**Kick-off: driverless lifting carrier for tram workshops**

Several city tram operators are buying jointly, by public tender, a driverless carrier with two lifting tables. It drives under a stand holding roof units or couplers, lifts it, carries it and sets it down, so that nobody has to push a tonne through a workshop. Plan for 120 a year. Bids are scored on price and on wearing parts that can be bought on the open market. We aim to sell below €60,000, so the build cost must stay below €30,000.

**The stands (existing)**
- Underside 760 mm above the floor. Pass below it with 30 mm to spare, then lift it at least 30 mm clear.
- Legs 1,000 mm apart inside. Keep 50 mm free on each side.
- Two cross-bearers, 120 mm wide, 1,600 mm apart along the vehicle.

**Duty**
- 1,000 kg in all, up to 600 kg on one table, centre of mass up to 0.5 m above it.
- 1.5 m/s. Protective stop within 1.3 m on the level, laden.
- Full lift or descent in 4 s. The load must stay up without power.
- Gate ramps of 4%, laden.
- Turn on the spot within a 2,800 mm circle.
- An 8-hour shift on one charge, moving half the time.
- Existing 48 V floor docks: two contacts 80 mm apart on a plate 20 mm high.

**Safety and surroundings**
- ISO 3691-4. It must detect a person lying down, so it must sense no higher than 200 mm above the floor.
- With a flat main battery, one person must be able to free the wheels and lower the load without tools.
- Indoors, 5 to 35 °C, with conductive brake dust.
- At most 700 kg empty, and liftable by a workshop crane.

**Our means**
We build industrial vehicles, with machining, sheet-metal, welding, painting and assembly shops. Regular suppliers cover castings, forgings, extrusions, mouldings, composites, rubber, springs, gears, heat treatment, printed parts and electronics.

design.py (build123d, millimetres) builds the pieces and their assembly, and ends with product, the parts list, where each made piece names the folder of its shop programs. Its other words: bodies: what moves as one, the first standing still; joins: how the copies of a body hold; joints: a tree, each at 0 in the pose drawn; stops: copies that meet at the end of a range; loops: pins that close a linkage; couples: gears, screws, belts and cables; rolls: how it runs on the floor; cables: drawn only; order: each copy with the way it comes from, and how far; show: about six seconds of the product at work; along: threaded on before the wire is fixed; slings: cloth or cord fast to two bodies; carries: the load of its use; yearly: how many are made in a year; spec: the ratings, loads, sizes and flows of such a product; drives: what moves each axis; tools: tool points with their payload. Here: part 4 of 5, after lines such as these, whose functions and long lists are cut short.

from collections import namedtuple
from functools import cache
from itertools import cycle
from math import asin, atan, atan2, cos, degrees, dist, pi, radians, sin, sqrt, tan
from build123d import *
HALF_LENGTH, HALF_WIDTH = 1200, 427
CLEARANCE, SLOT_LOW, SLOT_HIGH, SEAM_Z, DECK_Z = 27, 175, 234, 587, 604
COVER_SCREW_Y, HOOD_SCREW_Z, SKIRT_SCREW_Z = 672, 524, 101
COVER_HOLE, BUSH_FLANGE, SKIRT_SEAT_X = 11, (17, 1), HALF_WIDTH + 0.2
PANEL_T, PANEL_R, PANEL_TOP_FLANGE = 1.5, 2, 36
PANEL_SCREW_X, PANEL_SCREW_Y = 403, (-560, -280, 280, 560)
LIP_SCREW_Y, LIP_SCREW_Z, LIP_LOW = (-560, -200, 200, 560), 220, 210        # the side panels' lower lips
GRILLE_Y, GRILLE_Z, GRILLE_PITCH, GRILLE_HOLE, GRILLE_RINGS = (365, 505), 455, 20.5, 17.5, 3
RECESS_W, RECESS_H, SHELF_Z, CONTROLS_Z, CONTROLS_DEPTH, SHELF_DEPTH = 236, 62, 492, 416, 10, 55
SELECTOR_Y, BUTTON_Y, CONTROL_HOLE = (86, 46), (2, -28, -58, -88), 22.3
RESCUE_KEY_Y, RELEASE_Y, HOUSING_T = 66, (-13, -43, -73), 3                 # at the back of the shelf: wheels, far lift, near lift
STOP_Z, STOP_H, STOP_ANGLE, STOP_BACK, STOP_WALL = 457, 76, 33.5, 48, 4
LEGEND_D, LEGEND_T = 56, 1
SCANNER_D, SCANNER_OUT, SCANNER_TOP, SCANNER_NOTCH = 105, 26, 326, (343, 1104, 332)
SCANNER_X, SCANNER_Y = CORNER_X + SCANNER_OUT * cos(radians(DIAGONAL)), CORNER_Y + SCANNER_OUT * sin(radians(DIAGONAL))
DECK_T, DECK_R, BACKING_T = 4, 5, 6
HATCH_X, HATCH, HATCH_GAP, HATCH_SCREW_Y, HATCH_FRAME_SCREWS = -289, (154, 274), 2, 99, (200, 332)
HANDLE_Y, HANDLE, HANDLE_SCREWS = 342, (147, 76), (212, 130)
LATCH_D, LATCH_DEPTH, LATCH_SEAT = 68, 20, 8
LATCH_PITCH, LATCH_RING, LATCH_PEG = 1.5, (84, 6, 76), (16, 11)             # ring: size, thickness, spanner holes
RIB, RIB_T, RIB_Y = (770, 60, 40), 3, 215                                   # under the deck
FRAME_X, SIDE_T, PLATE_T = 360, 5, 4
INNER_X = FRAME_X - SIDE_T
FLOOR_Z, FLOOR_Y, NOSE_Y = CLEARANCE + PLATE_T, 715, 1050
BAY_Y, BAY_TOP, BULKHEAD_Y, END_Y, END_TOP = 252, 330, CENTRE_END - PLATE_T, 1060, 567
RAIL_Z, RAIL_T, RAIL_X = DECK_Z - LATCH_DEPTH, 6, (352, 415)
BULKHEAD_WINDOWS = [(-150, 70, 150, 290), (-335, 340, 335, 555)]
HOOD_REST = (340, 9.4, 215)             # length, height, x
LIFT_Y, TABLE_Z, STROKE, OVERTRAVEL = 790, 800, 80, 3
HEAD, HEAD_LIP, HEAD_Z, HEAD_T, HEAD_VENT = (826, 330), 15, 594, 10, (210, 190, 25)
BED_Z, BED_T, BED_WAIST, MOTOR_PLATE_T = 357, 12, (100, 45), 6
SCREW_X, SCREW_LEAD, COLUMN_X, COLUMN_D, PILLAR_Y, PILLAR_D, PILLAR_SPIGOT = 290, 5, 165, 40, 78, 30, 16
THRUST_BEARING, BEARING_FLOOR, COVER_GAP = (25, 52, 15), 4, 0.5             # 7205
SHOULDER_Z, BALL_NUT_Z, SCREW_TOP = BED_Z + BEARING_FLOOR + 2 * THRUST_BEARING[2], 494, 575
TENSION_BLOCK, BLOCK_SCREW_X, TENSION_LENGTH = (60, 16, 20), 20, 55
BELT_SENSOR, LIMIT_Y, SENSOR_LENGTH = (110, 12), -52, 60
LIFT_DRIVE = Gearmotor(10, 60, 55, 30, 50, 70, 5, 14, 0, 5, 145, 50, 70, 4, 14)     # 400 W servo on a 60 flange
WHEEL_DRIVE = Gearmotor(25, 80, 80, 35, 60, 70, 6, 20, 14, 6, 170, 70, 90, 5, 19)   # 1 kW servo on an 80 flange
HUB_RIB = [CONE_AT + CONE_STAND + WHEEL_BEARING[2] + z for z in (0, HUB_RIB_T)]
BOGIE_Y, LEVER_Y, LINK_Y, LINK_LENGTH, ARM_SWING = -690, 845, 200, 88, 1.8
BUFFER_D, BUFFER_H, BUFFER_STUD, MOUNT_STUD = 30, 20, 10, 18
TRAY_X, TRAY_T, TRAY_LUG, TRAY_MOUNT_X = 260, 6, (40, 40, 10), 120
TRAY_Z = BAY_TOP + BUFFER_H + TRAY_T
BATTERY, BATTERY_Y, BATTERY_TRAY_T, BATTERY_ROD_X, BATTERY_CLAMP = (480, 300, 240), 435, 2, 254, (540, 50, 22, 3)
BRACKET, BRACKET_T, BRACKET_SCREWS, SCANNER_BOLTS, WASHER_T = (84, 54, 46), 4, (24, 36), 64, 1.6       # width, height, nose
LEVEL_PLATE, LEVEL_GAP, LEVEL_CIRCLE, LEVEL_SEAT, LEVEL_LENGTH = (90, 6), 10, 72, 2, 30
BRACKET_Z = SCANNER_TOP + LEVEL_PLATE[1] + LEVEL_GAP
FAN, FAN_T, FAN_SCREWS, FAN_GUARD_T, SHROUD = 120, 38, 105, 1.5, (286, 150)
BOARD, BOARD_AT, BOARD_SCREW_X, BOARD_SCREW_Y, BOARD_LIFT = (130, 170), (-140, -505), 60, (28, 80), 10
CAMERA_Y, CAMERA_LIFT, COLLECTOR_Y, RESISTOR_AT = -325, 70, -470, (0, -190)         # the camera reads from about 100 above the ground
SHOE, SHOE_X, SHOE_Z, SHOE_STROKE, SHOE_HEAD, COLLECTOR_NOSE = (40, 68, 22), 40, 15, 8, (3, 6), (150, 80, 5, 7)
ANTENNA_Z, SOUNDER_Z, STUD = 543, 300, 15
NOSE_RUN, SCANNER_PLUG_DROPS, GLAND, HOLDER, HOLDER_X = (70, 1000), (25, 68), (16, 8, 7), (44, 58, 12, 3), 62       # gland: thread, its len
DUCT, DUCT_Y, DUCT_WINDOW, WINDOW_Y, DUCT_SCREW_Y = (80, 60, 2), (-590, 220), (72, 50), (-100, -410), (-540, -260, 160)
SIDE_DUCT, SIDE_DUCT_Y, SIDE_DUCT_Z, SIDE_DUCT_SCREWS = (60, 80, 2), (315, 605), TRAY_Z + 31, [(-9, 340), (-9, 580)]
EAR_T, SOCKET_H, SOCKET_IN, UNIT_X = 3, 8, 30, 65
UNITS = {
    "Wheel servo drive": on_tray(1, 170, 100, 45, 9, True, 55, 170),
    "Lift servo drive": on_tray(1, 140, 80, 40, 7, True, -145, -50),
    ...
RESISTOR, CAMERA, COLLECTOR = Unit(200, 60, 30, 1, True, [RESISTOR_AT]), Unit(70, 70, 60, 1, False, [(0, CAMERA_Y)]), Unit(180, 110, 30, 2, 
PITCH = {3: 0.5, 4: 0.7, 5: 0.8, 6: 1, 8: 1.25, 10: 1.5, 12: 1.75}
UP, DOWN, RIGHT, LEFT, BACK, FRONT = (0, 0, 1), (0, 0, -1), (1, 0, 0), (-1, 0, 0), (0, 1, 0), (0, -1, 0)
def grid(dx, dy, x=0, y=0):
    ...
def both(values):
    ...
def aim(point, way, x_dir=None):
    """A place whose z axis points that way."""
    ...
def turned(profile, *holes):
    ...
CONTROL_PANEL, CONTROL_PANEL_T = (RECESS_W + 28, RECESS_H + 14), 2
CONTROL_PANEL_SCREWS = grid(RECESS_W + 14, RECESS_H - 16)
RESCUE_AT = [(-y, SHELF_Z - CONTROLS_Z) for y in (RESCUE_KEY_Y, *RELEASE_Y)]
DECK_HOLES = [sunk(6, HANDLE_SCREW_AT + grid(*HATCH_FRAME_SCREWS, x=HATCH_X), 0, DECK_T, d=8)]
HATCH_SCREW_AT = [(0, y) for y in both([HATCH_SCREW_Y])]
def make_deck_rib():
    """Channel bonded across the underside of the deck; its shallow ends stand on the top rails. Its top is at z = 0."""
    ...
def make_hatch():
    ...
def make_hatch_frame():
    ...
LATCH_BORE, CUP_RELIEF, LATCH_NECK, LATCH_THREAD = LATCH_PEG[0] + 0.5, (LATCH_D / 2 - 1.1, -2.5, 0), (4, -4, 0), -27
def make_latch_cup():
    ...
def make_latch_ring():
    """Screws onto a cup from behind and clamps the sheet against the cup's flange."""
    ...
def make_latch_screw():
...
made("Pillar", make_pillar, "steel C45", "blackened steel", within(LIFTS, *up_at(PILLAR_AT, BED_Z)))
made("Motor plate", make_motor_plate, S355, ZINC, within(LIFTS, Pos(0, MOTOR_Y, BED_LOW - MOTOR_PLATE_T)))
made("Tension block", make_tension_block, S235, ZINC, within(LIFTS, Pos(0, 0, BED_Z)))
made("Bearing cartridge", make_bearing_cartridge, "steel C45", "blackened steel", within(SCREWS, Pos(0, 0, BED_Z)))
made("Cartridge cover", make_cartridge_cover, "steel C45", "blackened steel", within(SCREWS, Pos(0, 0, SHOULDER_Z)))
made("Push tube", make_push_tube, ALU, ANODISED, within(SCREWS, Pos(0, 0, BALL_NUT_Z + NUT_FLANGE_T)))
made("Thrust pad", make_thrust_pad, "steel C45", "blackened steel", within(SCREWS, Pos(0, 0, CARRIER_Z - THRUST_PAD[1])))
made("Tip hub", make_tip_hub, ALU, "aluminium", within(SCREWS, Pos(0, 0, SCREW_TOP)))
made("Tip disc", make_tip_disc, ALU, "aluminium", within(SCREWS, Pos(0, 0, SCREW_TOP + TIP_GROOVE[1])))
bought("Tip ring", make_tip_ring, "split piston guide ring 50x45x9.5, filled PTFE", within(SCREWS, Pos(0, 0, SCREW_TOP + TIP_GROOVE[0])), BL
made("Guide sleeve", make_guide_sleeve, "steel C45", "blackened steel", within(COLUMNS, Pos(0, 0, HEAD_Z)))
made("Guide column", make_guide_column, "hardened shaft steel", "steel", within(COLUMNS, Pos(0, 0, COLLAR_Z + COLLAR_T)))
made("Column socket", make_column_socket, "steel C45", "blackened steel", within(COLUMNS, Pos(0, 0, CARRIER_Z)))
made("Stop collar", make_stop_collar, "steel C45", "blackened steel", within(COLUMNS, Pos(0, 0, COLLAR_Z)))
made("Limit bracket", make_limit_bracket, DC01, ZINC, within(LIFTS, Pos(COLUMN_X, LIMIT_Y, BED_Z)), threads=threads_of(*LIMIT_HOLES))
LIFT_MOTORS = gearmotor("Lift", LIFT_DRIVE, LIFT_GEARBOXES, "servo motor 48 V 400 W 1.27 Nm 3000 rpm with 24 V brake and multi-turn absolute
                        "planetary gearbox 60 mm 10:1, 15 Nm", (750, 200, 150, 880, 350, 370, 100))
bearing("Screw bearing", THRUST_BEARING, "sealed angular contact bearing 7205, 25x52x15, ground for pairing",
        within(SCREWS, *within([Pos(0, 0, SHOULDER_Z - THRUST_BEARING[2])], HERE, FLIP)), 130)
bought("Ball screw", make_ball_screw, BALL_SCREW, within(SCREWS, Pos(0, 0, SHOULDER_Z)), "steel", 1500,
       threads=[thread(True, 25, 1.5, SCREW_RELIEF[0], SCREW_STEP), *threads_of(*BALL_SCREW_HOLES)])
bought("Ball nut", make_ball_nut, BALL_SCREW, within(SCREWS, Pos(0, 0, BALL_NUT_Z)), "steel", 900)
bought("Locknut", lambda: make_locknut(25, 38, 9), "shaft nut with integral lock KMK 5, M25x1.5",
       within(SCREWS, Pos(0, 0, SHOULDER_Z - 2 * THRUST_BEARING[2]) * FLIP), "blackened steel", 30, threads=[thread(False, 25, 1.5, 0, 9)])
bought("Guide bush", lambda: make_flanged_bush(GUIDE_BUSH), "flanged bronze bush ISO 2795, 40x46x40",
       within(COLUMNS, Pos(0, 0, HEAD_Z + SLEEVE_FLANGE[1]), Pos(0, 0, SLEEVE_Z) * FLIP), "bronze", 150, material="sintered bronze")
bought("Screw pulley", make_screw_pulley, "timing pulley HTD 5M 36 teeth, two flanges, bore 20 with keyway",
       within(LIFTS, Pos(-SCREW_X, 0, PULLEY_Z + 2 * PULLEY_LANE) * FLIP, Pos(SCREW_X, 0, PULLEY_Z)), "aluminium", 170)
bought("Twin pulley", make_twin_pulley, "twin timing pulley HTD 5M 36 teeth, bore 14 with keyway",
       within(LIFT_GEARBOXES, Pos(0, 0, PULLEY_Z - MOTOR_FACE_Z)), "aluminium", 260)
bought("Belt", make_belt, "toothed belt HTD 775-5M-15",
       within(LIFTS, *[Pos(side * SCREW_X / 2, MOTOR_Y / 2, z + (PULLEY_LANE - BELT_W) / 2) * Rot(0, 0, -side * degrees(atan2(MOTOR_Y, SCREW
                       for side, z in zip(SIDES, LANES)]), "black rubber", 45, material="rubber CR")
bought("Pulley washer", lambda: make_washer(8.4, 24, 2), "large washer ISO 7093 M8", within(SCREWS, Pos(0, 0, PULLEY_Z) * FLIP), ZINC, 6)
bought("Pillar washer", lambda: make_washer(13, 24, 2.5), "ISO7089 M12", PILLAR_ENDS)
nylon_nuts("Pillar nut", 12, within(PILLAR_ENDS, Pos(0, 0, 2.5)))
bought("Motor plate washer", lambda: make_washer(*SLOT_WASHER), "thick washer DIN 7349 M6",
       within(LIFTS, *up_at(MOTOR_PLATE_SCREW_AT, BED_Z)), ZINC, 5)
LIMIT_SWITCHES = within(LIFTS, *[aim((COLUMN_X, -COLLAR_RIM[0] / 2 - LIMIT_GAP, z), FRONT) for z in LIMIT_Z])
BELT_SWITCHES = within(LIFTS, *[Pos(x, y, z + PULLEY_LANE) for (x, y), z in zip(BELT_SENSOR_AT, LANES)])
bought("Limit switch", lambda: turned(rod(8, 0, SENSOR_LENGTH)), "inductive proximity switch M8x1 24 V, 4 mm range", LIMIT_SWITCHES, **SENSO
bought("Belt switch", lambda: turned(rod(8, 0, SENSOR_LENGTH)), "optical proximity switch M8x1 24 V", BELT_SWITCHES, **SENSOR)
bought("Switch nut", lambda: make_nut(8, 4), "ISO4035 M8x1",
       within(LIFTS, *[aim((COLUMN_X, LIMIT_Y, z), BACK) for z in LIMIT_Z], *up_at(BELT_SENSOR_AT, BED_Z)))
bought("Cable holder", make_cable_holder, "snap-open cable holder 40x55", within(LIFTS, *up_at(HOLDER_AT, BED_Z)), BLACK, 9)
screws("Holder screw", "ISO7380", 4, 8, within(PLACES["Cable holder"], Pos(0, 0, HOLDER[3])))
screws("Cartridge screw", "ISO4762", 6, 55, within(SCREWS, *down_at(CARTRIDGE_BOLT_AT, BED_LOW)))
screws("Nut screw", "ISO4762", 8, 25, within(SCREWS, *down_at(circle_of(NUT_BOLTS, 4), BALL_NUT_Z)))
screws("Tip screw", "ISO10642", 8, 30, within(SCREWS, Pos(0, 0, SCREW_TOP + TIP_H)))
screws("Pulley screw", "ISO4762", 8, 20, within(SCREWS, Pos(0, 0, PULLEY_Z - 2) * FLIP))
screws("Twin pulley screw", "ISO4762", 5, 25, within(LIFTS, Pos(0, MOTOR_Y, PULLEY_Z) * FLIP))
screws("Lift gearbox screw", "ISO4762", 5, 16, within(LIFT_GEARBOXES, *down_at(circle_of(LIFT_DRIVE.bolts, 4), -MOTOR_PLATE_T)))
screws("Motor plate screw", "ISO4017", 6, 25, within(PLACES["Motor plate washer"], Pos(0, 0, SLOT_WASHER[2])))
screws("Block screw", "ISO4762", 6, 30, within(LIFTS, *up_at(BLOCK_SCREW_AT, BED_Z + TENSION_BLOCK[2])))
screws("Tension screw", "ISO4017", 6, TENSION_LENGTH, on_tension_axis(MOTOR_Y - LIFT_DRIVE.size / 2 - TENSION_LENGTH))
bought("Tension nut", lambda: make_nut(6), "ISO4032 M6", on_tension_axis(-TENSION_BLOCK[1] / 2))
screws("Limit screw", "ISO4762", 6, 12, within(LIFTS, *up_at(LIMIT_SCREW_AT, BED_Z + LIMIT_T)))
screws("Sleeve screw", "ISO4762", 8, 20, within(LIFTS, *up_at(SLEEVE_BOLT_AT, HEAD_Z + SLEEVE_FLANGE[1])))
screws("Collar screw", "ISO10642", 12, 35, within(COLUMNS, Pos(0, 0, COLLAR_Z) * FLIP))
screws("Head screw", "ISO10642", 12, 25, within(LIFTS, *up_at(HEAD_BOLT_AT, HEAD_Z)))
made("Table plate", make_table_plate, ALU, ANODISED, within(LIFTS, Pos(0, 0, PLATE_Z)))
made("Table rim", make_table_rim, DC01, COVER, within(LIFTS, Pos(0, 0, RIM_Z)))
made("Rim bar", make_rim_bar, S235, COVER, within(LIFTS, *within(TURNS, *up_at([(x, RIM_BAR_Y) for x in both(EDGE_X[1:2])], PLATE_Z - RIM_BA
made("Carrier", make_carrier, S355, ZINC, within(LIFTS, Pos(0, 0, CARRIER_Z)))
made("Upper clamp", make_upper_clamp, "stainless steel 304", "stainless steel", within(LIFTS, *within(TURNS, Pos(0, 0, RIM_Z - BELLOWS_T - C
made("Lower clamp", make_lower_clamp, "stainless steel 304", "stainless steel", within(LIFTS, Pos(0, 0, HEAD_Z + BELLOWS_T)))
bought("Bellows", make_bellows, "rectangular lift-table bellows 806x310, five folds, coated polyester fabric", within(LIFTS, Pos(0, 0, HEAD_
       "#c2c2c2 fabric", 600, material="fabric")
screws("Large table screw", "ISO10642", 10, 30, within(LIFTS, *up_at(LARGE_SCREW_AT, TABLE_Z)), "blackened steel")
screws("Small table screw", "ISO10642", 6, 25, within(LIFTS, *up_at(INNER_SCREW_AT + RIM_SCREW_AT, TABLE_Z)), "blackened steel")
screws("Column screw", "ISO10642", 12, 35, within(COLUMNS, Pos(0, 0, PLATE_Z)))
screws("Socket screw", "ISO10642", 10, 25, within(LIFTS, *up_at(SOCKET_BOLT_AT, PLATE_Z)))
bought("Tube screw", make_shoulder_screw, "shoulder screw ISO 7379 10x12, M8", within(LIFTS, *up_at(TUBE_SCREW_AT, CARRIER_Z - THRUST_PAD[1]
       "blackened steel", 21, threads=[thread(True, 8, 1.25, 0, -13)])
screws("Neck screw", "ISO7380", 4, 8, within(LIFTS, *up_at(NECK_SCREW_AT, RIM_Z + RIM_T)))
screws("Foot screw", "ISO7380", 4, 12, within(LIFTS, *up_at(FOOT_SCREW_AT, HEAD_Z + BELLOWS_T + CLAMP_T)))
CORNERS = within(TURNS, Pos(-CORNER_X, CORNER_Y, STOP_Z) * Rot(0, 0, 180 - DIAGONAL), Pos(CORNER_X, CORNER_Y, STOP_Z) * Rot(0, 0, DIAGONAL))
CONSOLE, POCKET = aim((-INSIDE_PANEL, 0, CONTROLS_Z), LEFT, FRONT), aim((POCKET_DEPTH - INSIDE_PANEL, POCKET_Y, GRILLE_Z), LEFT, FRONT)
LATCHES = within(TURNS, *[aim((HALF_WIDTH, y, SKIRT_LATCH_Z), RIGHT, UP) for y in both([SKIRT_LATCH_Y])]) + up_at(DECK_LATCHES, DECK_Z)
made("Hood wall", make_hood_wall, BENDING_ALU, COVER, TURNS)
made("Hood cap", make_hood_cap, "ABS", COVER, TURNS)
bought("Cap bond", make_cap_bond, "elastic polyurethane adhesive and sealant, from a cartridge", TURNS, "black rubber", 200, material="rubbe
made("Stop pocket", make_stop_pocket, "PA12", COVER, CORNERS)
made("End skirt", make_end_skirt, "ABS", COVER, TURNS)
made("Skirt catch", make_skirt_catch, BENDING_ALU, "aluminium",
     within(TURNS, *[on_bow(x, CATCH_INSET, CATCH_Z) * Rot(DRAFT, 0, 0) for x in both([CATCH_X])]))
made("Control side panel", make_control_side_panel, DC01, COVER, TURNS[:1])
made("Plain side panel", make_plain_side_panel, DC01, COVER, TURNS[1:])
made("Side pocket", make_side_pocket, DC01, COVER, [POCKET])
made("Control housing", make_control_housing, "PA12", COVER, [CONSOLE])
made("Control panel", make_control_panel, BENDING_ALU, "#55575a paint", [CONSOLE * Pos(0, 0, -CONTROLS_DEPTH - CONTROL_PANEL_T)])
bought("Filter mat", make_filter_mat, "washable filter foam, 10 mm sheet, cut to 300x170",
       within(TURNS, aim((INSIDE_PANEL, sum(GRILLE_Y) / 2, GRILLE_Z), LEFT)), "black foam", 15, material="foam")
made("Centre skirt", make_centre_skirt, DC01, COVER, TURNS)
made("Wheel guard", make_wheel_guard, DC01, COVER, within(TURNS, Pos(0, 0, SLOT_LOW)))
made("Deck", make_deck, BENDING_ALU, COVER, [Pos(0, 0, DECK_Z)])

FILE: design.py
made("Deck rib", make_deck_rib, BENDING_ALU, "aluminium", up_at([(0, y) for y in both([RIB_Y])], DECK_Z - DECK_T))
made("Hatch", make_hatch, BENDING_ALU, COVER, [Pos(HATCH_X, 0, DECK_Z - DECK_T)])
made("Hatch frame", make_hatch_frame, "stainless steel 304", "stainless steel", [Pos(HATCH_X, 0, DECK_Z - DECK_T - BACKING_T)])
made("Latch cup", make_latch_cup, ALU, ANODISED, LATCHES, threads=[thread(True, LATCH_D, LATCH_PITCH, CUP_RELIEF[1], -LATCH_DEPTH)])
made("Latch ring", make_latch_ring, ALU, "aluminium", [latch * Pos(0, 0, -t) * FLIP for latch, t in zip(LATCHES, [PANEL_T] * 4 + [DECK_T] * 4)],
     threads=[thread(False, LATCH_D, LATCH_PITCH, 0, LATCH_RING[1])])
made("Latch screw", make_latch_screw, "stainless steel 303", "stainless steel", within(LATCHES, Pos(0, 0, -LATCH_SEAT)),
     threads=[thread(True, 10, 1.5, LATCH_NECK[1], LATCH_THREAD)])
bought("Hood rest", make_hood_rest, "clip-on edge seal with sponge rubber bulb, for 4 mm sheet",
       within(TURNS, *up_at([(x, END_Y + PLATE_T / 2) for x in both(HOOD_REST[2:])], END_TOP)), "black rubber", 35, material="rubber EPDM")
bought("Handle", make_handle, "recessed bar handle 147x76", up_at([(0, y) for y in both([HANDLE_Y])], DECK_Z - DECK_T), "#a8a8a8 aluminium", 520,
       threads=threads_of(*HANDLE_HOLES))
for cover, make, x, z in (("Hood", make_hood_bush, HALF_WIDTH, HOOD_SCREW_Z), ("Skirt", make_skirt_bush, SKIRT_SEAT_X, SKIRT_SCREW_Z)):
    made(f"{cover} bush", make, "stainless steel 303", "stainless steel",
         within(TURNS, *[aim((side * x, COVER_SCREW_Y, z), (side, 0, 0)) for side in SIDES]))
    screws(f"{cover} screw", "ISO7380", 8, 20, within(PLACES[f"{cover} bush"], Pos(0, 0, BUSH_FLANGE[1])), ZINC)
screws("Panel screw", "ISO7380", 6, 8, within(TURNS, *up_at([(PANEL_SCREW_X, y) for y in PANEL_SCREW_Y], RAIL_Z + PANEL_T)))
screws("Lip screw", "ISO7380", 6, 8, within(TURNS, *[lengthwise(FRAME_X + PANEL_T, y, LIP_SCREW_Z) for y in LIP_SCREW_Y]))
screws("Deck screw", "ISO10642", 6, 10, up_at([p[:2] for p in DECK_HOLES[0].points] + [(HATCH_X, y) for _, y in HATCH_SCREW_AT], DECK_Z),
       "blackened steel")
bought("Console screw", make_tapping_screw, "TAPPING 3.5x9.5", within([CONSOLE], *down_at(CONTROL_PANEL_SCREWS, -CONTROLS_DEPTH - CONTROL_PANEL_T)))


def panel_control(name, make, what, faces, panel_t, finish, block=make_contact_block, grams=60):
    """An operator in front of a panel, screwed into its contact block behind."""
    bought(name, make, what, faces, finish, 30, threads=[thread(True, 22, 1, 0, -BARREL)])
    bought(f"{name} block", block, what, within(faces, Pos(0, 0, -panel_t)), BLACK, grams, threads=[thread(False, 22, 1, 0, -BARREL)])


ISOLATOR_LENGTH, ISOLATOR_POLES = 55, 15
bought("Stop legend", lambda: make_washer(CONTROL_HOLE, LEGEND_D, LEGEND_T), "legend disc 56 mm for a 22 mm hole",
       within(CORNERS, aim((STOP_BACK, 0, 0), RIGHT)), "#c4c4c4 plastic", 3)
panel_control("Stop button", make_stop_button, "emergency stop button 40 mm, two channels, 24 V", within(PLACES["Stop legend"], Pos(0, 0, LEGEND_T)),
              STOP_WALL + LEGEND_T, "#332020 plastic")
panel_control("Selector", make_selector, "rotary selector switch 22 mm, 24 V",
              within([CONSOLE], *up_at([(-y, 0) for y in SELECTOR_Y], -CONTROLS_DEPTH)), CONTROL_PANEL_T, BLACK)
panel_control("Push button", make_push_button, "push button 22 mm, 24 V", within([CONSOLE], *up_at([(-y, 0) for y in BUTTON_Y], -CONTROLS_DEPTH)),
              CONTROL_PANEL_T, BLACK)
RESCUE_FACES = within([CONSOLE], *up_at(RESCUE_AT, -SHELF_DEPTH))
panel_control("Rescue key", make_key_switch, "key switch 22 mm, two make and two break contacts, 24 V 4 A", RESCUE_FACES[:1], HOUSING_T, "chrome")
panel_control("Release button", make_push_button, "hold-to-run push button 22 mm, two make contacts, 24 V 2 A", RESCUE_FACES[1:], HOUSING_T, BLACK)
panel_control("Isolator", make_isolator_knob, "battery isolator switch 48 V 200 A", [POCKET * Pos(0, 0, PANEL_T)], PANEL_T, DARK,
              lambda: make_contact_block(66, ISOLATOR_LENGTH), 350)

# sensors and electrics
SCANNERS, BRACKETS = (within(TURNS, Pos(SCANNER_X, SCANNER_Y, z)) for z in (SCANNER_TOP, BRACKET_Z))
SCANNER = f"safety laser scanner 275 degrees with switched fields and Ethernet, scan plane {SCANNER_TOP - SCAN_Z} mm from its base, 24 V 7 W"
window = lambda k: Rot(0, 0, SCANNER_WINDOWS[k][0]) * Pos(SCANNER_D / 2 - 4, 0, SCANNER_WINDOWS[k][1])
FANS = within(TURNS[:1], *[lengthwise(FRAME_X + PANEL_T, y, GRILLE_Z) for y in GRILLE_Y])
made("Fan shroud", make_fan_shroud, DC01, ZINC, within(TURNS[:1], lengthwise(FRAME_X, sum(GRILLE_Y) / 2, GRILLE_Z)))
made("Scanner bracket", make_scanner_bracket, S355, ZINC, BRACKETS, threads=threads_of(*BRACKET_HOLES))

made("Levelling plate", make_levelling_plate, S355, ZINC, SCANNERS, threads=threads_of(*LEVEL_HOLES))
made("Electronics tray", make_electronics_tray, BENDING_ALU, "aluminium", [Pos(0, 0, TRAY_Z - TRAY_T)], threads=threads_of(*TRAY_HOLES))
made("Battery tray", make_battery_tray, DC01, ZINC, [Pos(0, BATTERY_Y, FLOOR_Z)])
BATTERY_Z = FLOOR_Z + BATTERY_TRAY_T
made("Battery clamp", make_battery_clamp, DC01, ZINC, [Pos(0, BATTERY_Y, BATTERY_Z + BATTERY[2])])
made("Brake board", make_brake_board, "FR4", "green plastic", [Pos(*BOARD_AT, TRAY_Z + BOARD_LIFT)])
bought("Scanner", make_scanner, SCANNER, SCANNERS, "#c4c4c4 paint", 1130, threads=threads_of(*SCANNER_HOLES))
bought("Scanner display", make_scanner_display, SCANNER, within(SCANNERS, window(1), window(2)), BLACK, 5)
bought("Scanner lamps", make_scanner_lamps, SCANNER, within(SCANNERS, window(0)), DARK, 2)
bought("Battery", make_battery, "LiFePO4 battery 48 V 100 Ah with management, protection, fuse, thermistors and switched charge port fused 80 A",
       [Pos(0, BATTERY_Y, BATTERY_Z)], "#2f4a6b paint", 48000)
bought("Battery rod", lambda: turned(shank(8, 265) + [(0, 0)]), "ROD M8x265", up_at(BATTERY_ROD_AT, CLEARANCE + 265))
nylon_nuts("Battery nut", 8, up_at(BATTERY_ROD_AT, BATTERY_Z + BATTERY[2] + BATTERY_CLAMP[3]))
bought("Tray mount", lambda: make_buffer(MOUNT_STUD), "rubber mount 30x20 with two M8 studs", up_at(TRAY_MOUNT_AT, BAY_TOP), grams=38,
       threads=[thread(True, 8, 1.25, 0, -BUFFER_STUD), thread(True, 8, 1.25, BUFFER_H, BUFFER_H + MOUNT_STUD)], **RUBBER)
nylon_nuts("Tray nut", 8, up_at(TRAY_MOUNT_AT, TRAY_Z))
for name, what, finish, grams in [
    ("Wheel servo drive", "servo drive 48 V 30 A, 80 A peak, with 24 V logic input, safe torque off, brake output, encoder feed-through and chopper", DARK, 750),
    ("Lift servo drive", "servo drive 48 V 12 A, 30 A peak, with 24 V logic input, safe torque off, brake output and 1 ohm dynamic brake", DARK, 420),
    ("Converter", "DC/DC converter 48 V to 24 V 15 A with eleven fused outputs", "aluminium", 700),
    ("Rescue battery", "DC UPS 24 V 3 A with LiFePO4 battery 38 Wh, charger, protection, thermistor and fuse", "#7c8187 plastic", 650),
    ("Contactor", "main contactor 48 V 200 A with precharge, 24 V coil", BLACK, 600),
    ("Fuse block", "fuse and distribution block 48 V with shunt, 125 A main fuse and five branch fuses", BLACK, 900),
    ("Computer", "fanless navigation computer 24 V 40 W with inertial unit", "aluminium", 1700),
    ("Motion controller", "motion controller 24 V 10 W with CAN, inputs and outputs", "#7c8187 plastic", 600),
    ("Network switch", "Ethernet switch 24 V 4 W", "#7c8187 plastic", 300),
    ("Radio", "WLAN client 24 V 5 W for two antennas", "#7c8187 plastic", 250),
    ("Safety controller", "two-channel safety controller 24 V 12 W with speed monitor for two encoders", "#e0b800 plastic", 800),
]:
    bought(name, lambda unit=UNITS[name]: make_unit(unit), what, [Pos(x, y, TRAY_Z) * TURNS[x > 0] for x, y in UNITS[name].at], finish, grams)
SIDE_RUN = aim((INNER_X, 0, SIDE_DUCT_Z), LEFT, UP)
bought("Duct", lambda: make_duct(DUCT, DUCT_Y, DUCT_SCREW_AT, WINDOW_Y), "slotted wiring duct 80x60", [Pos(0, 0, TRAY_Z)], "#8d9094 plastic", 480)
bought("Side duct", lambda: make_duct(SIDE_DUCT, SIDE_DUCT_Y, SIDE_DUCT_SCREWS), "slotted wiring duct 60x80", [SIDE_RUN], "#8d9094 plastic", 180)
bought("Edge guard", make_edge_guard, "clip-on edge protection profile for 4 mm sheet",
       within(TURNS, Pos(0, BULKHEAD_Y + PLATE_T / 2, BULKHEAD_WINDOWS[1][1])), BLACK, 45)
bought("Gland", make_gland, "split cable gland M16x1.5 for cables of 4 to 8 mm", within(TURNS, *[aim((x, END_Y, z), FRONT) for x, z in GLAND_AT]),
       BLACK, 8, threads=[thread(True, GLAND[0], 1.5, 0, -GLAND[1])])
bought("Gland nut", lambda: hexagon(22, 4, GLAND[0]), "locknut M16x1.5 for a cable gland", within(PLACES["Gland"], Pos(0, 0, -PLATE_T) * FLIP), BLACK,
       2, threads=[thread(False, GLAND[0], 1.5, 0, 4)])
bought("Braking resistor", lambda: make_unit(RESISTOR), "braking resistor 2 ohm 300 W with thermal cut-out", up_at(RESISTOR.at, FLOOR_Z), "aluminium",
       650)
bought("Floor camera", lambda: make_unit(CAMERA, (28, 28, 13)), "floor code camera 24 V 4 W, reading distance 100 mm",
       up_at(CAMERA.at, FLOOR_Z + CAMERA_LIFT), DARK, 250)
CHARGER, COLLECTORS = "charging contact collector 60 V 100 A, two sprung shoes", up_at(COLLECTOR.at, FLOOR_Z)
bought("Charge collector", make_charge_collector, CHARGER, COLLECTORS, BLACK, 700)
bought("Charge shoe", make_charge_shoe, CHARGER, within(COLLECTORS, *up_at(SHOE_AT, SHOE_Z - FLOOR_Z)), "copper", 350)
bought("Fan", make_fan, "fan 120x38 24 V 5 W", FANS, BLACK, 290)
bought("Fan guard", make_fan_guard, "wire finger guard for a 120 mm fan", within(FANS, Pos(0, 0, FAN_T)), "chrome", 30)
ANTENNAS, SOUNDER = within(TURNS, aim((0, END_Y + PLATE_T, ANTENNA_Z), BACK)), aim((0, -END_Y - PLATE_T, SOUNDER_Z), FRONT)
# An antenna at each end looks out through the plastic cap, above the rim of the hood wall
bought("Antenna", lambda: make_stud_unit(46, 16), "WLAN puck antenna on M8 stud", ANTENNAS, BLACK, 50, threads=[thread(True, 8, 1.25, 0, -STUD)])
bought("Sounder", lambda: make_stud_unit(70, 40), "warning sounder 24 V 1.2 W on M8 stud", [SOUNDER], BLACK, 110,
       threads=[thread(True, 8, 1.25, 0, -STUD)])
nylon_nuts("Stud nut", 8, within([SOUNDER, *ANTENNAS], Pos(0, 0, -PLATE_T) * FLIP))
for name, m, length, places, grams in [("Board spacer", 3, BOARD_LIFT, up_at(BOARD_SCREW_AT, TRAY_Z), 2),
                                       ("Camera spacer", 4, CAMERA_LIFT, up_at(ear_points(CAMERA), FLOOR_Z), 24)]:
    bought(name, lambda size=(m, length): make_spacer(*size), f"hexagon spacer M{m}x{length}, male-female", places, "brass", grams,
           threads=[thread(True, m, PITCH[m], 0, -6), thread(False, m, PITCH[m], length, length - 7)])
screws("Board screw", "ISO4762", 3, 6, up_at(BOARD_SCREW_AT, TRAY_Z + BOARD_LIFT + BOARD_T))
screws("Unit screw", "ISO4762", 4, 10, up_at(TRAY_SCREW_AT, TRAY_Z + EAR_T) + up_at(DUCT_SCREW_AT, TRAY_Z + DUCT[2]))
screws("Floor screw", "ISO4762", 4, 8,
       up_at(ear_points(RESISTOR) + ear_points(COLLECTOR), FLOOR_Z + EAR_T) + within(PLACES["Camera spacer"], Pos(0, 0, CAMERA_LIFT + EAR_T)))
screws("Side duct screw", "ISO7380", 4, 8, within([SIDE_RUN], *up_at(SIDE_DUCT_SCREWS, SIDE_DUCT[2])))
screws("Fan screw", "ISO4762", 4, 45, within(FANS, *up_at(grid(FAN_SCREWS, FAN_SCREWS), FAN_T + FAN_GUARD_T)))
screws("Scanner screw", "ISO4762", 5, 16, within(SCANNERS, *up_at(SCANNER_SCREW_AT, LEVEL_PLATE[1])))
LEVEL_TIP = LEVEL_PLATE[1] - LEVEL_SEAT - 0.53      # in the cone of its seat
screws("Levelling screw", "ISO4026", 6, LEVEL_LENGTH, within(SCANNERS, *up_at(LEVEL_SCREW_AT, LEVEL_TIP + LEVEL_LENGTH)))
bought("Levelling nut", lambda: make_nut(6), "ISO4032 M6", within(BRACKETS, *up_at(LEVEL_SCREW_AT, BRACKET_T)))
screws("Draw stud", "ISO4026", 6, LEVEL_LENGTH + 5, within(SCANNERS, Pos(0, 0, LEVEL_LENGTH + 5.5)))
bought("Draw washer", lambda: make_washer(6.4, 12, WASHER_T), "ISO7089 M6", within(BRACKETS, Pos(0, 0, BRACKET_T)))
nylon_nuts("Draw nut", 6, within(PLACES["Draw washer"], Pos(0, 0, WASHER_T)))
bought("Bracket washer", lambda: make_washer(6.4, 12, WASHER_T), "ISO7089 M6",
       within(TURNS, *[aim((x, END_Y + PLATE_T + BRACKET_T, z), BACK) for x, z in BRACKET_SCREW_AT]))
screws("Bracket screw", "ISO4762", 6, 16, within(PLACES["Bracket washer"], Pos(0, 0, WASHER_T)))


def copies(name):
    shape = MAKERS[name]()
    return [place * shape for place in PLACES[name]]


# ================================================================ cables
# Each end of a cable gives, for a lane (x, z) of the duct, its own corners from the terminal and those that lead into the lane.
RED, ORANGE, GREEN, GREY = "#b02020 plastic", "#e07818 plastic", "#2f8f46 plastic", "#77797c plastic"
YELLOW, BLUE, SHEATH = "#d8b400 plastic", "#2f5fa8 plastic", "black rubber"
LOOP_Z, BEND, SIDE_RUN_X, BAY_RUN_Y, SERVICE_LOOP = TRAY_Z + 120, 3.3, 305, 655, (250, 130, 110)
CONSOLE_LOOP_Z, ISOLATOR_LOOP = TRAY_Z + 210, (245, 170, 540)       # slack that lets the control side panel be stood aside, to wash its filter
DUCT_LANES = cycle([(x, TRAY_Z + z) for z in (12, 32, 22, 42, 50) for x in (0, -20, 20, -10, 10, -30, 30)])
FREE_SOCKETS = {(name, k): [place * Pos(*p) for p in sockets(unit)] for name, unit in UNITS.items() for k, place in enumerate(PLACES[name])}
CABLES = []


def spot(place, *local):
    return tuple((place * Pos(*local)).position)


def looped(*corners, height=LOOP_Z):
    """Up to the height of the loops, across, and down into the duct."""
    x0, y0, _ = corners[-1]
    return lambda x, z: ([*corners, (x0, y0, height)], [(x, y0, height), (x, y0, z)])


def socket(name, k=0):
    return looped(spot(FREE_SOCKETS[name, k].pop(0), 0, 0, 0))


def header(name):
    return looped(spot(PLACES["Brake board"][0], *BOARD_TERMINALS[name], BOARD_T))


def console(name, k, aside=0):
    return looped(*[spot(PLACES[f"{name} block"][k], aside, 0, -BLOCK_LENGTH - reach) for reach in (0, 60)], height=CONSOLE_LOOP_Z)


def fan(k):
    return lambda x, z: ([spot(FANS[k], 0, 0, -reach) for reach in (0, 60)], [])


def battery(k):
    x0, y0, z0 = spot(PLACES["Battery"][0], *BATTERY_SOCKETS[k])
    plus = [(x0, y0, TRAY_Z + 10), (-ISOLATOR_LOOP[1], ISOLATOR_LOOP[2], GRILLE_Z - ISOLATOR_POLES)]
    return lambda x, z: ([(x0, y0, z0), *([(x0, y0, z)] if k else plus)], [(x, y0, z)])


def isolator(side):
    (x0, y0, z0), (x1, _, y1) = spot(PLACES["Isolator block"][0], 0, side * ISOLATOR_POLES, -ISOLATOR_LENGTH), ISOLATOR_LOOP
    return lambda x, z: ([(x0, y0, z0), (-x1, y0, z0), (-x1, y1, z0)], [(x, y1, z0), (x, DUCT_Y[1] + 40, z0), (x, DUCT_Y[1] - 60, z)])

def on_floor(name, unit, k=0):
    x0, y0, z0 = spot(PLACES[name][0], *sockets(unit)[k])
    window = min(WINDOW_Y, key=lambda y: abs(y - y0))
    return lambda x, z: ([(x0, y0, z0), (x0, y0, z0 + 70)], [(x, window, TRAY_Z - 60), (x, window, z)])


def in_bay(k, own):
    """From a lift bay: straight into the duct at the near end, round the battery at the far end."""
    def corners(x, z):
        x0, _, z0 = own(z)[-1]
        side, across, past = SIDE_RUN_X + 0.7 * x, BAY_RUN_Y + 0.7 * x, BAY_Y + 25 - 0.7 * x
        near = [(x0, -BAY_RUN_Y - 15, z0), (x, DUCT_Y[0] - 25, z)]
        return own(z), [(x0, across, z0), (side, across, z), (side, past, z), (x, past, z)] if k else near
    return corners


def lift_motor(k, n):
    terminal, out = (spot(LIFT_MOTORS[k] * Pos(*motor_sockets(LIFT_DRIVE)[n]), reach, 0, 0) for reach in (0, 35 + 12 * n))
    return in_bay(k, lambda z: [terminal, out, (*out[:2], max(z, BED_Z + 2 * TENSION_BLOCK[2]))])


def limit_switch(n):
    return in_bay(n // 2, lambda z: [spot(LIMIT_SWITCHES[n], 0, 0, SENSOR_LENGTH)])


def belt_switch(n):
    return in_bay(n // 2, lambda z: [spot(BELT_SWITCHES[n], 0, 0, SENSOR_LENGTH + reach) for reach in (0, 30)])


def in_nose(k, *own):
    """From the nose through a gland in the end plate and a holder on the lift's bed."""
    x0, (_, y0, z0) = NOSE_RUN[0] * SIDES[own[-1][0] > 0], own[-1]
    return in_bay(k, lambda z: [*own, (x0, y0, z0), (x0, SIDES[k] * NOSE_RUN[1], z0), (x0, SIDES[k] * (NOSE_RUN[1] - 90), z)])


def stop_button(n):
    """Hangs in a loop, so that the hood comes off far enough to pull the plug."""
    ends = [spot(PLACES["Stop button block"][n], 0, 0, -BLOCK_LENGTH - reach) for reach in (0, 40)]
    (x, y, z), (outer, inner, drop) = ends[-1], SERVICE_LOOP
    return in_nose(n // 2, *ends, *[(SIDES[x > 0] * u, y, z - v) for u, v in ((outer, 0), (outer, drop), (inner, drop), (inner, 0))])


def on_stud(k, place):
    return in_bay(k, lambda z: [spot(place, 0, 0, -STUD), spot(place, 0, 0, -STUD - 25), (NOSE_RUN[0] - 20, SIDES[k] * (NOSE_RUN[1] - 50), z)])


def bent(corners, radius):
    """Points and directions along a run whose corners are bent to that radius."""
    corners = [Vector(c) for c in corners]
    ways = [(b - a).normalized() for a, b in zip(corners, corners[1:])]
    run = [(corners[0], ways[0])]
    for corner, before, after in zip(corners[1:], ways, ways[1:]):
        reach = radius * tan(radians(before.get_angle(after)) / 2)
        if reach > 1:
            run += [(corner - before * reach, before), (corner + after * reach, after)]
    return [["frame", *([round(v, 3) for v in vector] for vector in point)] for point in run + [(corners[-1], ways[-1])]]


def cable(d, finish, start, end, direct=False):
    """A cable by way of the duct, or straight across between near neighbours."""
    x, z = next(DUCT_LANES)
    lane = (x / 2 if d > 10 else x, z)      # the thickest lie toward the middle, for their wide bends
    (first, down), (last, up) = start(*lane), end(*lane)
    by_duct = not direct and dist(down[-1], up[-1]) > 2 * BEND * d
    CABLES.append({"d": d, "finish": finish, "through": bent(first + (down + up[::-1]) * by_duct + last[::-1], BEND * d)})


def wheel_cable(d, finish, k, n, end):
    """Hangs in a free bow from the swinging motor up to a window of the duct."""
    cable(d, finish, lambda x, z: ([(x, WINDOW_Y[0], TRAY_Z - 25)], [(x, WINDOW_Y[0], z)]), end)
    CABLES[-1]["through"].insert(0, [f"{HANDS[k]} arm", [round(v, 3) for v in spot(WHEEL_MOTORS[k], *motor_sockets(WHEEL_DRIVE)[n])], list(UP)])


cable(10, RED, isolator(-1), battery(0), direct=True)
cable(10, RED, isolator(1), socket("Fuse block"))
cable(10, SHEATH, battery(1), socket("Fuse block"))
cable(10, RED, socket("Fuse block"), socket("Contactor"))
cable(10, RED, socket("Contactor"), socket("Fuse block"))
cable(9, RED, on_floor("Charge collector", COLLECTOR, 0), battery(2))
cable(9, SHEATH, on_floor("Charge collector", COLLECTOR, 1), battery(3))
cable(7, SHEATH, socket("Fuse block"), socket("Converter"))
for k in range(2):
    for name, d, command in (("Wheel servo drive", 10, 9), ("Lift servo drive", 7, 11)):
        cable(d, SHEATH, socket("Fuse block"), socket(name, k))
        cable(5, BLUE, socket("Motion controller"), socket(name, k))
        cable(5, YELLOW, socket("Safety controller"), socket(name, k))
        cable(4, GREY, socket(name, k), header(f"J{command + k}"))
    cable(6, GREEN, socket("Wheel servo drive", k), socket("Safety controller"))
    wheel_cable(11, ORANGE, k, 0, socket("Wheel servo drive", k))
    wheel_cable(5, GREY, k, 1, header(f"J{3 + k}"))
    wheel_cable(6, GREEN, k, 2, socket("Wheel servo drive", k))
    cable(8, ORANGE, lift_motor(k, 0), socket("Lift servo drive", k))
    cable(5, GREY, lift_motor(k, 1), header(f"J{5 + k}"))
    cable(6, GREEN, lift_motor(k, 2), socket("Lift servo drive", k))
    cable(6, YELLOW, in_nose(k, spot(SCANNERS[k], *SCANNER_SOCKETS[0])), socket("Safety controller"))
    cable(5, BLUE, in_nose(k, spot(SCANNERS[k], *SCANNER_SOCKETS[1])), socket("Network switch"))
    cable(4, SHEATH, on_stud(k, ANTENNAS[k]), socket("Radio"))
    cable(4, GREY, fan(k), header(f"J{7 + k}"), direct=True)
cable(7, SHEATH, on_floor("Braking resistor", RESISTOR), socket("Wheel servo drive"))
for end in (header("J1"), *map(socket, ("Safety controller", "Radio", "Network switch", "Motion controller", "Computer"))):
    cable(5, GREY, socket("Converter"), end)
for name in ("Computer", "Motion controller", "Radio", "Safety controller"):
    cable(5, BLUE, socket("Network switch"), socket(name))
for n in range(4):
    cable(5, YELLOW, stop_button(n), socket("Safety controller"))
    cable(4, GREY, limit_switch(n), socket("Motion controller"))
    cable(4, GREY, belt_switch(n), socket("Motion controller"))
for name, k in [("Push button", 2), ("Push button", 1), ("Push button", 0), ("Selector", 0)]:
    cable(4, GREY, console(name, k), socket("Motion controller"), direct=True)
for name, k in [("Push button", 3), ("Selector", 1)]:
    cable(4, YELLOW, console(name, k), socket("Safety controller"), direct=True)
cable(5, YELLOW, socket("Safety controller"), socket("Contactor"))
cable(6, YELLOW, socket("Safety controller"), header("J2"))
cable(5, BLUE, battery(4), socket("Motion controller"))
cable(6, BLUE, on_floor("Floor camera", CAMERA), socket("Computer"))
cable(4, GREY, on_stud(0, SOUNDER), socket("Motion controller"))
for name, k in [("Wheel servo drive", 0), ("Wheel servo drive", 1), ("Lift servo drive", 0), ("Lift servo drive", 1), ("Rescue battery", 0)]:
    cable(5, GREY, socket("Converter"), socket(name, k))
cable(5, GREY, console("Rescue key", 0, -5), socket("Rescue battery"), direct=True)
cable(5, GREY, console("Rescue key", 0), header("J17"), direct=True)
cable(4, YELLOW, console("Rescue key", 0, 5), socket("Safety controller"), direct=True)
for k, aside, name in [(0, -4, "J13"), (0, 4, "J14"), (2, 0, "J15"), (1, 0, "J16")]:
    cable(4, GREY, console("Release button", k, aside), header(name), direct=True)


# ================================================================ bodies, joints and joins
def every(*names):
    return [f"{name}-{k + 1}" for name in names for k in range(len(PLACES[name]))]


def share(k, shares, *names):
    """The k-th of so many equal shares of each piece's copies: one end, one side, one screw."""
    return [copy for name in names for size in [len(PLACES[name]) // shares] for copy in every(name)[k * size:(k + 1) * size]]


def pairs(small, large, how):
    """Joins each copy of the small piece to the copy of the large one that it belongs to."""
    return [[copy, host, how] for k, host in enumerate(every(large)) for copy in share(k, len(PLACES[large]), small)]


def point(place):
    return [round(v, 3) for v in place.position]


def way(place, local=UP):
    return [round(v, 6) for v in (place * Pos(*local)).position - place.position]


BODIES, JOINTS, COUPLES, LOOPS, STOPS = {"frame": ["Floor-1"]}, [], [], [], []


def joint(name, kind, on, at, axis, moving, **facts):
    BODIES[name] = moving
    JOINTS.append({"name": name, "type": kind, "on": on, "moves": name, "at": list(at), "axis": list(axis), **facts})

for k, end in enumerate(ENDS):
    lift, output = f"{end} lift", f"{end} lift gearbox"
    joint(lift, "slide", "frame", point(COLUMNS[2 * k] * Pos(0, 0, HEAD_Z)), UP, range=[-STROKE, 0],
          moving=share(k, 2, "Table plate", "Table rim", "Rim bar", "Carrier", "Upper clamp", "Large table screw", "Small table screw",
                       "Column screw", "Socket screw", "Tube screw", "Neck screw", "Column socket", "Thrust pad",
                       "Guide column", "Stop collar", "Collar screw", "Push tube", "Ball nut", "Nut screw"))
    joint(output, "hinge", "frame", point(LIFT_GEARBOXES[k]), UP, share(k, 2, "Lift gearbox output", "Twin pulley", "Twin pulley screw"))
    joint(f"{end} lift rotor", "hinge", "frame", point(LIFT_MOTORS[k]), UP, share(k, 2, "Lift motor rotor", "Lift gearbox input"))
    for n in (2 * k, 2 * k + 1):
        joint(f"screw {n + 1}", "hinge", "frame", point(SCREWS[n] * Pos(0, 0, SHOULDER_Z - THRUST_BEARING[2])), UP,
              share(n, 4, "Ball screw", "Screw bearing inner", "Locknut", "Screw pulley", "Pulley washer", "Pulley screw",
                    "Tip hub", "Tip ring", "Tip disc", "Tip screw"))
        COUPLES.append({"follows": f"screw {n + 1}", "drive": lift, "ratio": -360 / SCREW_LEAD, "between": share(n, 4, "Ball screw", "Ball nut"),
                        "unit": True})
        COUPLES.append({"follows": output, "drive": f"screw {n + 1}", "between": [f"Twin pulley-{k + 1}", f"Screw pulley-{n + 1}"],
                        "belt": f"Belt-{n + 1}"})
    COUPLES.append({"follows": f"{end} lift rotor", "drive": output, "ratio": LIFT_DRIVE.ratio,
                    "between": share(k, 2, "Lift gearbox input", "Lift gearbox output"), "unit": True})

for k, hand in enumerate(HANDS):
    arm, lever, link, wheel = (f"{hand} {name}" for name in ("arm", "lever", "link", "wheel"))
    near, far = (share(n, 4, "Pivot tube", "Pivot bush", "Castor pad", "Castor plate", "Castor screw", "Link screw") for n in (2 * k, 2 * k + 1))
    joint(arm, "hinge", "frame", point(PIVOTS[2 * k]), RIGHT, range=[-ARM_SWING, ARM_SWING], holds_by="load",      # the ground sets it
          moving=share(k, 2, "Swing arm", "Bogie beam", "Arm boss", "Arm screw", "Arm dowel", "Spindle", "Spindle screw", "Wheel gearbox",
                       "Wheel gearbox screw", "Wheel motor", "Wheel motor brake", "Wheel motor encoder", "Wheel motor screw", "Wheel bearing inner",
                       "Bearing spacer", "Ring nut", "Lock screw", "Lower ball") + near)
    joint(lever, "hinge", "frame", point(PIVOTS[2 * k + 1]), RIGHT,
          share(k, 2, "Castor beam", "Link boss", "Upper ball") + far)
    joint(link, "hinge", arm, point(PLACES["Lower ball"][k]), RIGHT, share(k, 2, "Lower rod end", "Upper rod end", "Link nut"))
    LOOPS.append({"between": [link, lever], "at": point(PLACES["Upper ball"][k]), "axis": list(RIGHT)})
    STOPS += [{"joint": arm, "at": sign * ARM_SWING, "between": [f"{piece}-{k + 1}", f"Buffer-{2 * k + n}"]}
              for sign, piece, n in ((-1, "Swing arm", 1), (1, "Castor beam", 2))]
    joint(wheel, "hinge", arm, point(AXLES[k] * Pos(0, 0, HUB_RIB[1])), RIGHT,
          share(k, 2, "Wheel hub", "Tyre", "Tyre band", "Wheel bearing outer", "Wheel seal", "Drive cap", "Drive cap screw", "Hub plug",
                "Wheel gearbox output"))
    joint(f"{hand} wheel rotor", "hinge", arm, point(WHEEL_MOTORS[k]), RIGHT, share(k, 2, "Wheel motor rotor", "Wheel gearbox input"))
    COUPLES.append({"follows": f"{hand} wheel rotor", "drive": wheel, "ratio": WHEEL_DRIVE.ratio,
                    "between": share(k, 2, "Wheel gearbox input", "Wheel gearbox output"), "unit": True})

for n, castor in enumerate(CASTORS):
    joint(f"swivel {n + 1}", "hinge", f"{HANDS[n // 2]} {'lever' if n % 2 else 'arm'}", point(castor * Pos(0, 0, -18)), UP, share(n, 4, "Castor fork"))
    joint(f"castor {n + 1}", "hinge", f"swivel {n + 1}", point(PLACES["Castor wheels"][n]), RIGHT, share(n, 4, "Castor wheels"))

for k, (shoe, pole) in enumerate(zip(every("Charge shoe"), ("plus", "minus"))):
    joint(f"{pole} shoe", "slide", "frame", point(PLACES["Charge shoe"][k]), UP, [shoe], range=[0, SHOE_STROKE], holds_by="load")       # the dock lifts it
    STOPS += [{"joint": f"{pole} shoe", "at": at, "between": [shoe, "Charge collector-1"]} for at in (0, SHOE_STROKE)]

SIDE_OF = lambda copy: "Side plate-1" if PLACES[copy.rpartition("-")[0]][int(copy.rpartition("-")[2]) - 1].position.X < 0 else "Side plate-2"
# MIG fillet welds, spot welds on thin sheet and nuts
JOINS = [[copy, "Floor-1", "weld"] for copy in every("Side plate", "Bulkhead", "Bay wall", "Hanger", "Lever hanger", "Bumper band", "Floor nut")]
JOINS += [[copy, side, "weld"] for copy in every("Bulkhead", "Bay wall", "End plate", "Slot ceiling", "Bearer")
          for side in every("Side plate")]
JOINS += [[copy, SIDE_OF(copy), "weld"] for copy in every("Pivot cheek", "Frame lug", "Stop lug", "Hood post", "Skirt post", "Latch post")]
JOINS += [[copy, host, "weld"] for host, copies_on_it in [
    ("Bulkhead-1", every("Hanger") + share(0, 2, "Tray lug")), ("End plate-1", every("Hanger")), ("Bay wall-2", share(1, 2, "Tray lug")),
    ("Bulkhead-2", every("Lever hanger")), ("End plate-2", every("Lever hanger")), ("Control side panel-1", every("Side pocket")),
] for copy in copies_on_it]
BEAMS = [copy for k in range(2) for copy in share(k, 2, "Bogie beam", "Castor beam")]
JOINS += [[copy, host, "weld"] for n, host in enumerate(BEAMS) for copy in share(n, 4, "Pivot tube", "Castor pad")]
for small, large, how in [
    ("Top rail", "Side plate", "weld"), ("Frame lug", "Top rail", "weld"), ("End plate", "Nose floor", "weld"), ("Bumper band", "Nose floor", "weld"),
    ("Slot ceiling", "End plate", "weld"), ("Rail nut", "Top rail", "weld"), ("Bracket nut", "End plate", "weld"),
    ("Arm boss", "Bogie beam", "weld"), ("Link boss", "Castor beam", "weld"),
    ("Rim bar", "Table rim", "weld"), ("Wheel guard", "Centre skirt", "weld"),
    ("Dowel", "Bearer", "press"), ("Pivot bush", "Pivot tube", "press"), ("Guide bush", "Guide sleeve", "press"), ("Tyre band", "Wheel hub", "press"),
    ("Wheel bearing outer", "Wheel hub", "press"), ("Wheel seal", "Wheel hub", "press"), ("Hub plug", "Drive cap", "press"),
    ("Arm dowel", "Swing arm", "press"), ("Guide column", "Column socket", "press"),
    ("Edge guard", "Bulkhead", "clamp"), ("Hood rest", "End plate", "clamp"), ("Deck rib", "Deck", "glue"), ("Skirt catch", "End skirt", "glue"),
    ("Cap bond", "Hood wall", "glue"), ("Cap bond", "Hood cap", "glue"), ("Stop pocket", "Hood wall", "glue"),       # all on primed faces
]:
    JOINS += pairs(small, large, how)
JOINS += [["Control housing-1", "Control side panel-1", "glue"]]
# The filter mats hang on self-adhesive hook tape and peel off for washing
JOINS += [["Filter mat-1", "Control side panel-1", "glue"], ["Filter mat-2", "Plain side panel-1", "glue"]]


# ================================================================ order of assembly
def put(what, source=None, travel=60):
    return {"put": what, **({"from": list(source), "travel": travel} if source else {})}


def axial(what, travel=60, sign=1):
    """Steps that bring each copy in along its own axis, as a screw comes."""
    steps = {}
    for copy in what:
        name, _, n = copy.rpartition("-")
        steps.setdefault(tuple(sign * v + 0.0 for v in way(PLACES[name][int(n) - 1])), []).append(copy)
    return [put(group, source, travel) for source, group in steps.items()]


def group(name, steps, source=None, travel=60, path=None):
    return [{"group": name, "steps": steps}, {"put": ["@" + name], "path": path} if path else put(["@" + name], source, travel)]


def pinned(n):
    """A pivot's shim and pin, the keeper and its screws."""
    return [put(share(n, 4, "Pivot shim"), UP, 60), *axial(share(n, 4, "Pivot pin"), 190), put(share(n, 4, "Keeper"), way(PIN_HEADS[n], LEFT), 10),
            *axial(share(n, 4, "Keeper screw"), 15)]


def gearmotor_steps(use, k):
    axis = way(PLACES[f"{use} motor"][k])
    return [put(share(k, 2, f"{use} gearbox", f"{use} gearbox output", f"{use} gearbox input")),
            put(share(k, 2, *[f"{use} motor{part}" for part in ("", " rotor", " brake", " encoder")]), axis, 40),
            *axial(share(k, 2, f"{use} motor screw"), 180)]


def frame_steps():
    """The pivots are reamed in line from outside, with the frame on its side, before the slot ceilings are tacked on."""
    steps = [put(["Floor-1"]), *axial(every("Floor nut"), 10), put(every("Bay wall", "Bulkhead"), UP, 100),
             put(every("Hanger", "Lever hanger"), UP, 600), put(every("Tray lug"), UP, 300)]
    for k, side in enumerate(SIDES):
        lugs = [put(share(k, 2, "Side plate")), put(share(k, 2, "Pivot cheek", "Frame lug", "Stop lug"), (-side, 0, 0), 10)]
        steps += group(f"{HANDS[k]} side plate", lugs, (side, 0, 0), 100)
    for k, out in enumerate((FRONT, BACK)):
        nose = [put(share(k, 2, "End plate")), *axial(share(k, 2, "Bracket nut"), 10), put(share(k, 2, "Nose floor"), DOWN, 20)]
        steps += group(f"{ENDS[k]} end plate", nose, out, 200)
        steps += [put(share(k, 2, "Bumper band"), DOWN, 160)]
    for k, hand in enumerate(HANDS):
        steps += group(f"{hand} rail", [put(share(k, 2, "Top rail")), put(share(k, 2, "Rail nut"), DOWN, 10)], UP)
    steps += [put(every("Bearer"), UP), *axial(every("Hood post", "Skirt post", "Latch post"), 20)]
    return steps + [put(share(k, 2, "Slot ceiling"), out, 450) for k, out in enumerate((FRONT, BACK))] + [put(every("Dowel"), UP, 30)]


def castor_steps(n):
    """A beam is lowered into the middle bay and slid through the bulkhead; its castor comes from below."""
    (k, far), own = divmod(n, 2), lambda *names: share(n, 4, *names)
    bosses = share(k, 2, "Link boss" if far else "Arm boss")
    weldment = [put([BEAMS[n]]), *axial(own("Pivot tube") + bosses, 160), put(own("Castor pad"), DOWN, 20), *axial(own("Pivot bush"), 30)]
    path = [[0, -440 if far else 580, 0], [-SIDES[k] * 71, 0, 0], [0, 0, 430]]
    return [*group(f"beam {n + 1}", weldment, path=path), *pinned(n), put(own("Castor plate", "Castor fork", "Castor wheels"), DOWN, 200),
            *axial(own("Castor screw"), 25)]


def drive_steps(k):
    out, inward, own = (SIDES[k], 0, 0), (-SIDES[k], 0, 0), lambda *names: share(k, 2, *names)
    rings = [share(n, 4, "Wheel bearing inner", "Wheel bearing outer") for n in (2 * k, 2 * k + 1)]
    wheel = [put(own("Wheel hub")), put(own("Tyre", "Tyre band"), out, 90), put(rings[0], inward), put(own("Wheel seal"), inward, 20),
             put(own("Bearing spacer"), out), put(rings[1], out)]
    unit = [put(own("Swing arm")), put(own("Arm dowel"), out, 25),
            put(own("Spindle"), out), *axial(own("Spindle screw")), *group(f"{HANDS[k]} gearmotor", gearmotor_steps("Wheel", k), inward, 130),
            *axial(own("Wheel gearbox screw")),
            *group(f"{HANDS[k]} wheel", wheel, out, 100), put(own("Ring nut"), out, 30), *axial(own("Lock screw"), 15),
            put(own("Drive cap"), out, 45), *axial(own("Drive cap screw", "Hub plug"), 30)]
    link = [put(own("Lower rod end", "Lower ball")), put(own("Link nut"), UP, 30), put(own("Upper rod end", "Upper ball"), UP, 25)]
    return [*group(f"{HANDS[k]} drive unit", unit, path=[[-SIDES[k] * 40, 0, 0], [0, 0, 620]]), *axial(own("Arm screw"), 45),
            *group(f"{HANDS[k]} link", link, inward, 30), *axial(own("Link screw"), 40)]


def screw_steps(n):
    own = lambda *names: share(n, 4, *names)
    rings = [share(m, 8, "Screw bearing inner", "Screw bearing outer") for m in (2 * n, 2 * n + 1)]
    return group(f"screw {n + 1}", [put(own("Ball screw", "Ball nut")), put(own("Tip hub"), UP),
                                    put(own("Tip ring"), UP), put(own("Tip disc"), UP), *axial(own("Tip screw")),
                                    put(own("Push tube"), UP, 120), *axial(own("Nut screw"), 30), put(own("Cartridge cover"), DOWN, 120),
                                    put(rings[0], DOWN, 110), put(rings[1], DOWN, 100), put(own("Locknut"), DOWN, 80),
                                    put(own("Bearing cartridge"), DOWN, 110)], UP, 80)

def lift_steps(k):
    own = lambda *names: share(k, 2, *names)
    gearmotor = gearmotor_steps("Lift", k) + [put(own("Motor plate"), DOWN, 50), *axial(own("Lift gearbox screw"), 20),
                                              put(own("Twin pulley"), DOWN, 40), *axial(own("Twin pulley screw"), 30)]
    head = [put(own("Lift head"))]
    for n in (2 * k, 2 * k + 1):
        head += group(f"guide {n + 1}", [put(share(n, 4, "Guide sleeve")), *axial(share(n, 4, "Guide bush"), 45)], UP, 150)
        head += group(f"column {n + 1}", [put(share(n, 4, "Guide column")), put(share(n, 4, "Column socket"), UP, 50)], UP, 170)
    head += [put(own("Stop collar"), DOWN, 20), *axial(own("Collar screw"), 40)]
    lift = [put(own("Lift bed")), *screw_steps(2 * k), *screw_steps(2 * k + 1), *axial(own("Cartridge screw")),
            *group(f"{ENDS[k]} lift gearmotor", gearmotor, path=[[0, 0, -2], way(LIFTS[k], (0, 140, 0))]),
            put(own("Screw pulley"), DOWN, 45), put(own("Pulley washer"), DOWN, 10), *axial(own("Pulley screw"), 25),
            {"put": own("Belt"), "in_place": "wound"},      # each goes on with its screw's pulley while the motor stands forward
            put(own("Tension block"), UP, 10), *axial(own("Block screw"), 35), *axial(own("Tension nut"), 10), *axial(own("Tension screw")),
            *axial(own("Motor plate washer"), 10), *axial(own("Motor plate screw"), 30),
            put(own("Cable holder"), UP, 10), *axial(own("Holder screw"), 10),
            put(own("Limit bracket"), UP), *axial(own("Limit screw"), 20), *axial(own("Limit switch", "Belt switch")), *axial(own("Switch nut")),
            put(own("Pillar"), UP, 40),
            *group(f"{ENDS[k]} lift head", head, UP, 350), *axial(own("Pillar washer"), 25), *axial(own("Pillar nut"), 25)]
    return group(f"{ENDS[k]} lift", lift, UP, 340) + axial(own("Head screw"), 30)


def table_steps(k):
    own = lambda *names: share(k, 2, *names)
    rim = [put(own("Table rim")), put(own("Rim bar"), UP, 20), put(own("Bellows"), DOWN, 20)]
    rim += [{"put": [copy], "path": [way(place, (-16, -16, 0)), [0, 0, 80]]}
            for copy, place in zip(own("Upper clamp"), PLACES["Upper clamp"][2 * k:])] + axial(own("Neck screw"), 80)
    return [*group(f"{ENDS[k]} rim", rim, UP, 200), put(own("Lower clamp"), UP, 200), *axial(own("Foot screw"), 20), put(own("Thrust pad"), UP, 10),
            put(own("Carrier"), UP, 30), *axial(own("Column screw", "Socket screw", "Tube screw"), 40),
            *axial(own("Sleeve screw"), 210),       # last, when the carrier has set the columns' spacing
            put(own("Table plate"), UP, 20), *axial(own("Large table screw", "Small table screw"), 35)]


def electrics_steps():
    tray = [put(["Electronics tray-1"]), put(every(*UNITS, "Duct"), UP, 20), *axial(every("Unit screw"), 80), put(every("Board spacer"), UP, 10),
            put(["Brake board-1"], UP, 10), *axial(every("Board screw"), 10)]
    steps = [put(every("Camera spacer"), UP, 10), put(every("Braking resistor", "Floor camera", "Charge collector", "Charge shoe"), UP, 600),
             *axial(every("Floor screw"), 600),
             *[{"put": [copy], "path": [[0, 0, 12], [0, -side * 190, 0], [0, 0, 300]]} for copy, side in zip(every("Edge guard"), SIDES)],
             *axial(every("Fan shroud"), 20), *axial(every("Fan"), 60), *axial(every("Fan guard"), 30), *axial(every("Fan screw"), 50),
             *axial(every("Antenna", "Sounder", "Gland"), 20), *axial(every("Stud nut", "Gland nut"), 15),
             {"put": every("Side duct"), "path": [[-200, 0, 0], [0, 0, 300]]}, *axial(every("Side duct screw"), 90),
             put(every("Tray mount"), UP, 20), *group("electronics", tray, UP, 270), put(every("Tray nut"), UP, 20),
             put(["Battery tray-1"], UP, 600), put(["Battery-1"], UP, 600), put(every("Battery rod"), UP, 300), put(["Battery clamp-1"], UP, 340),
             put(every("Battery nut"), UP, 30)]
    for k, out in enumerate((FRONT, BACK)):
        own = lambda *names: share(k, 2, *names)
        bracket = [put(own("Scanner bracket")), *axial(own("Levelling screw"), 20), *axial(own("Levelling nut"), 20)]
        scanner = [put(own("Scanner", "Scanner display", "Scanner lamps")), put(own("Levelling plate"), UP, 20),
                   *axial(own("Scanner screw", "Draw stud"), 20), *group(f"{ENDS[k]} bracket", bracket, UP, 30),
                   *axial(own("Draw washer"), 20), *axial(own("Draw nut"), 20)]
        steps += group(f"{ENDS[k]} scanner", scanner, out, 140) + axial(own("Bracket washer"), 10) + axial(own("Bracket screw"), 20)
    return steps


def cover_steps():
    steps = []
    for k, out in enumerate((FRONT, BACK)):
        own = lambda *names: share(k, 2, *names)
        hood = [put(own("Hood wall")), *[put(share(n, 4, "Stop pocket"), way(CORNERS[n], LEFT), 40) for n in (2 * k, 2 * k + 1)],
                put(own("Hood cap"), UP, 90), {"put": own("Cap bond"), "in_place": "poured"},
                *axial(own("Stop legend"), 40), *axial(own("Stop button"), 40), *axial(own("Stop button block"), 20, -1)]
        skirt = [put(own("End skirt")), put(own("Skirt catch"), (0, -SIDES[k], 0), 20)]
        steps += [put(own("Hood rest"), UP, 15), *group(f"{ENDS[k]} skirt", skirt, out, 600), *group(f"{ENDS[k]} hood", hood, out, 600),
                  *axial(own("Skirt bush", "Hood bush"), 10), *axial(own("Skirt screw", "Hood screw"), 25)]
    console = [put(["Control panel-1"]), *axial(every("Selector", "Push button"), 20), *axial(every("Selector block", "Push button block"), 20, -1)]
    left = [put(["Control side panel-1"]), put(["Side pocket-1"], RIGHT), put(["Control housing-1", "Filter mat-1"], RIGHT),
            *group("console", console, RIGHT), *axial(every("Console screw"), 15),
            *axial(every("Rescue key", "Release button"), 80), *axial(every("Rescue key block", "Release button block"), 20, -1),
            *axial(["Isolator-1"], 80), *axial(["Isolator block-1"], 20, -1)]
    steps += group("left panel", left, LEFT, 120) + group("right panel", [put(["Plain side panel-1"]), put(["Filter mat-2"], LEFT)], RIGHT,
                                                          120) + axial(every("Panel screw", "Lip screw"), 15)
    for k, side in enumerate(SIDES):
        steps += group(f"{HANDS[k]} skirt", [put(share(k, 2, "Centre skirt")), put(share(k, 2, "Wheel guard"), UP, 10),
                                             *axial(share(k, 4, "Latch cup", "Latch ring"), 25)], (side, 0, 0), 80)
    deck = [put(["Deck-1"]), *axial(share(1, 2, "Latch cup", "Latch ring"), 25), put(every("Handle", "Hatch frame", "Deck rib"), DOWN, 20),
            put(["Hatch-1"], UP, 10), *axial(every("Deck screw"), 15)]
    return steps + group("deck", deck, UP, 260) + axial(every("Latch screw"), 35)
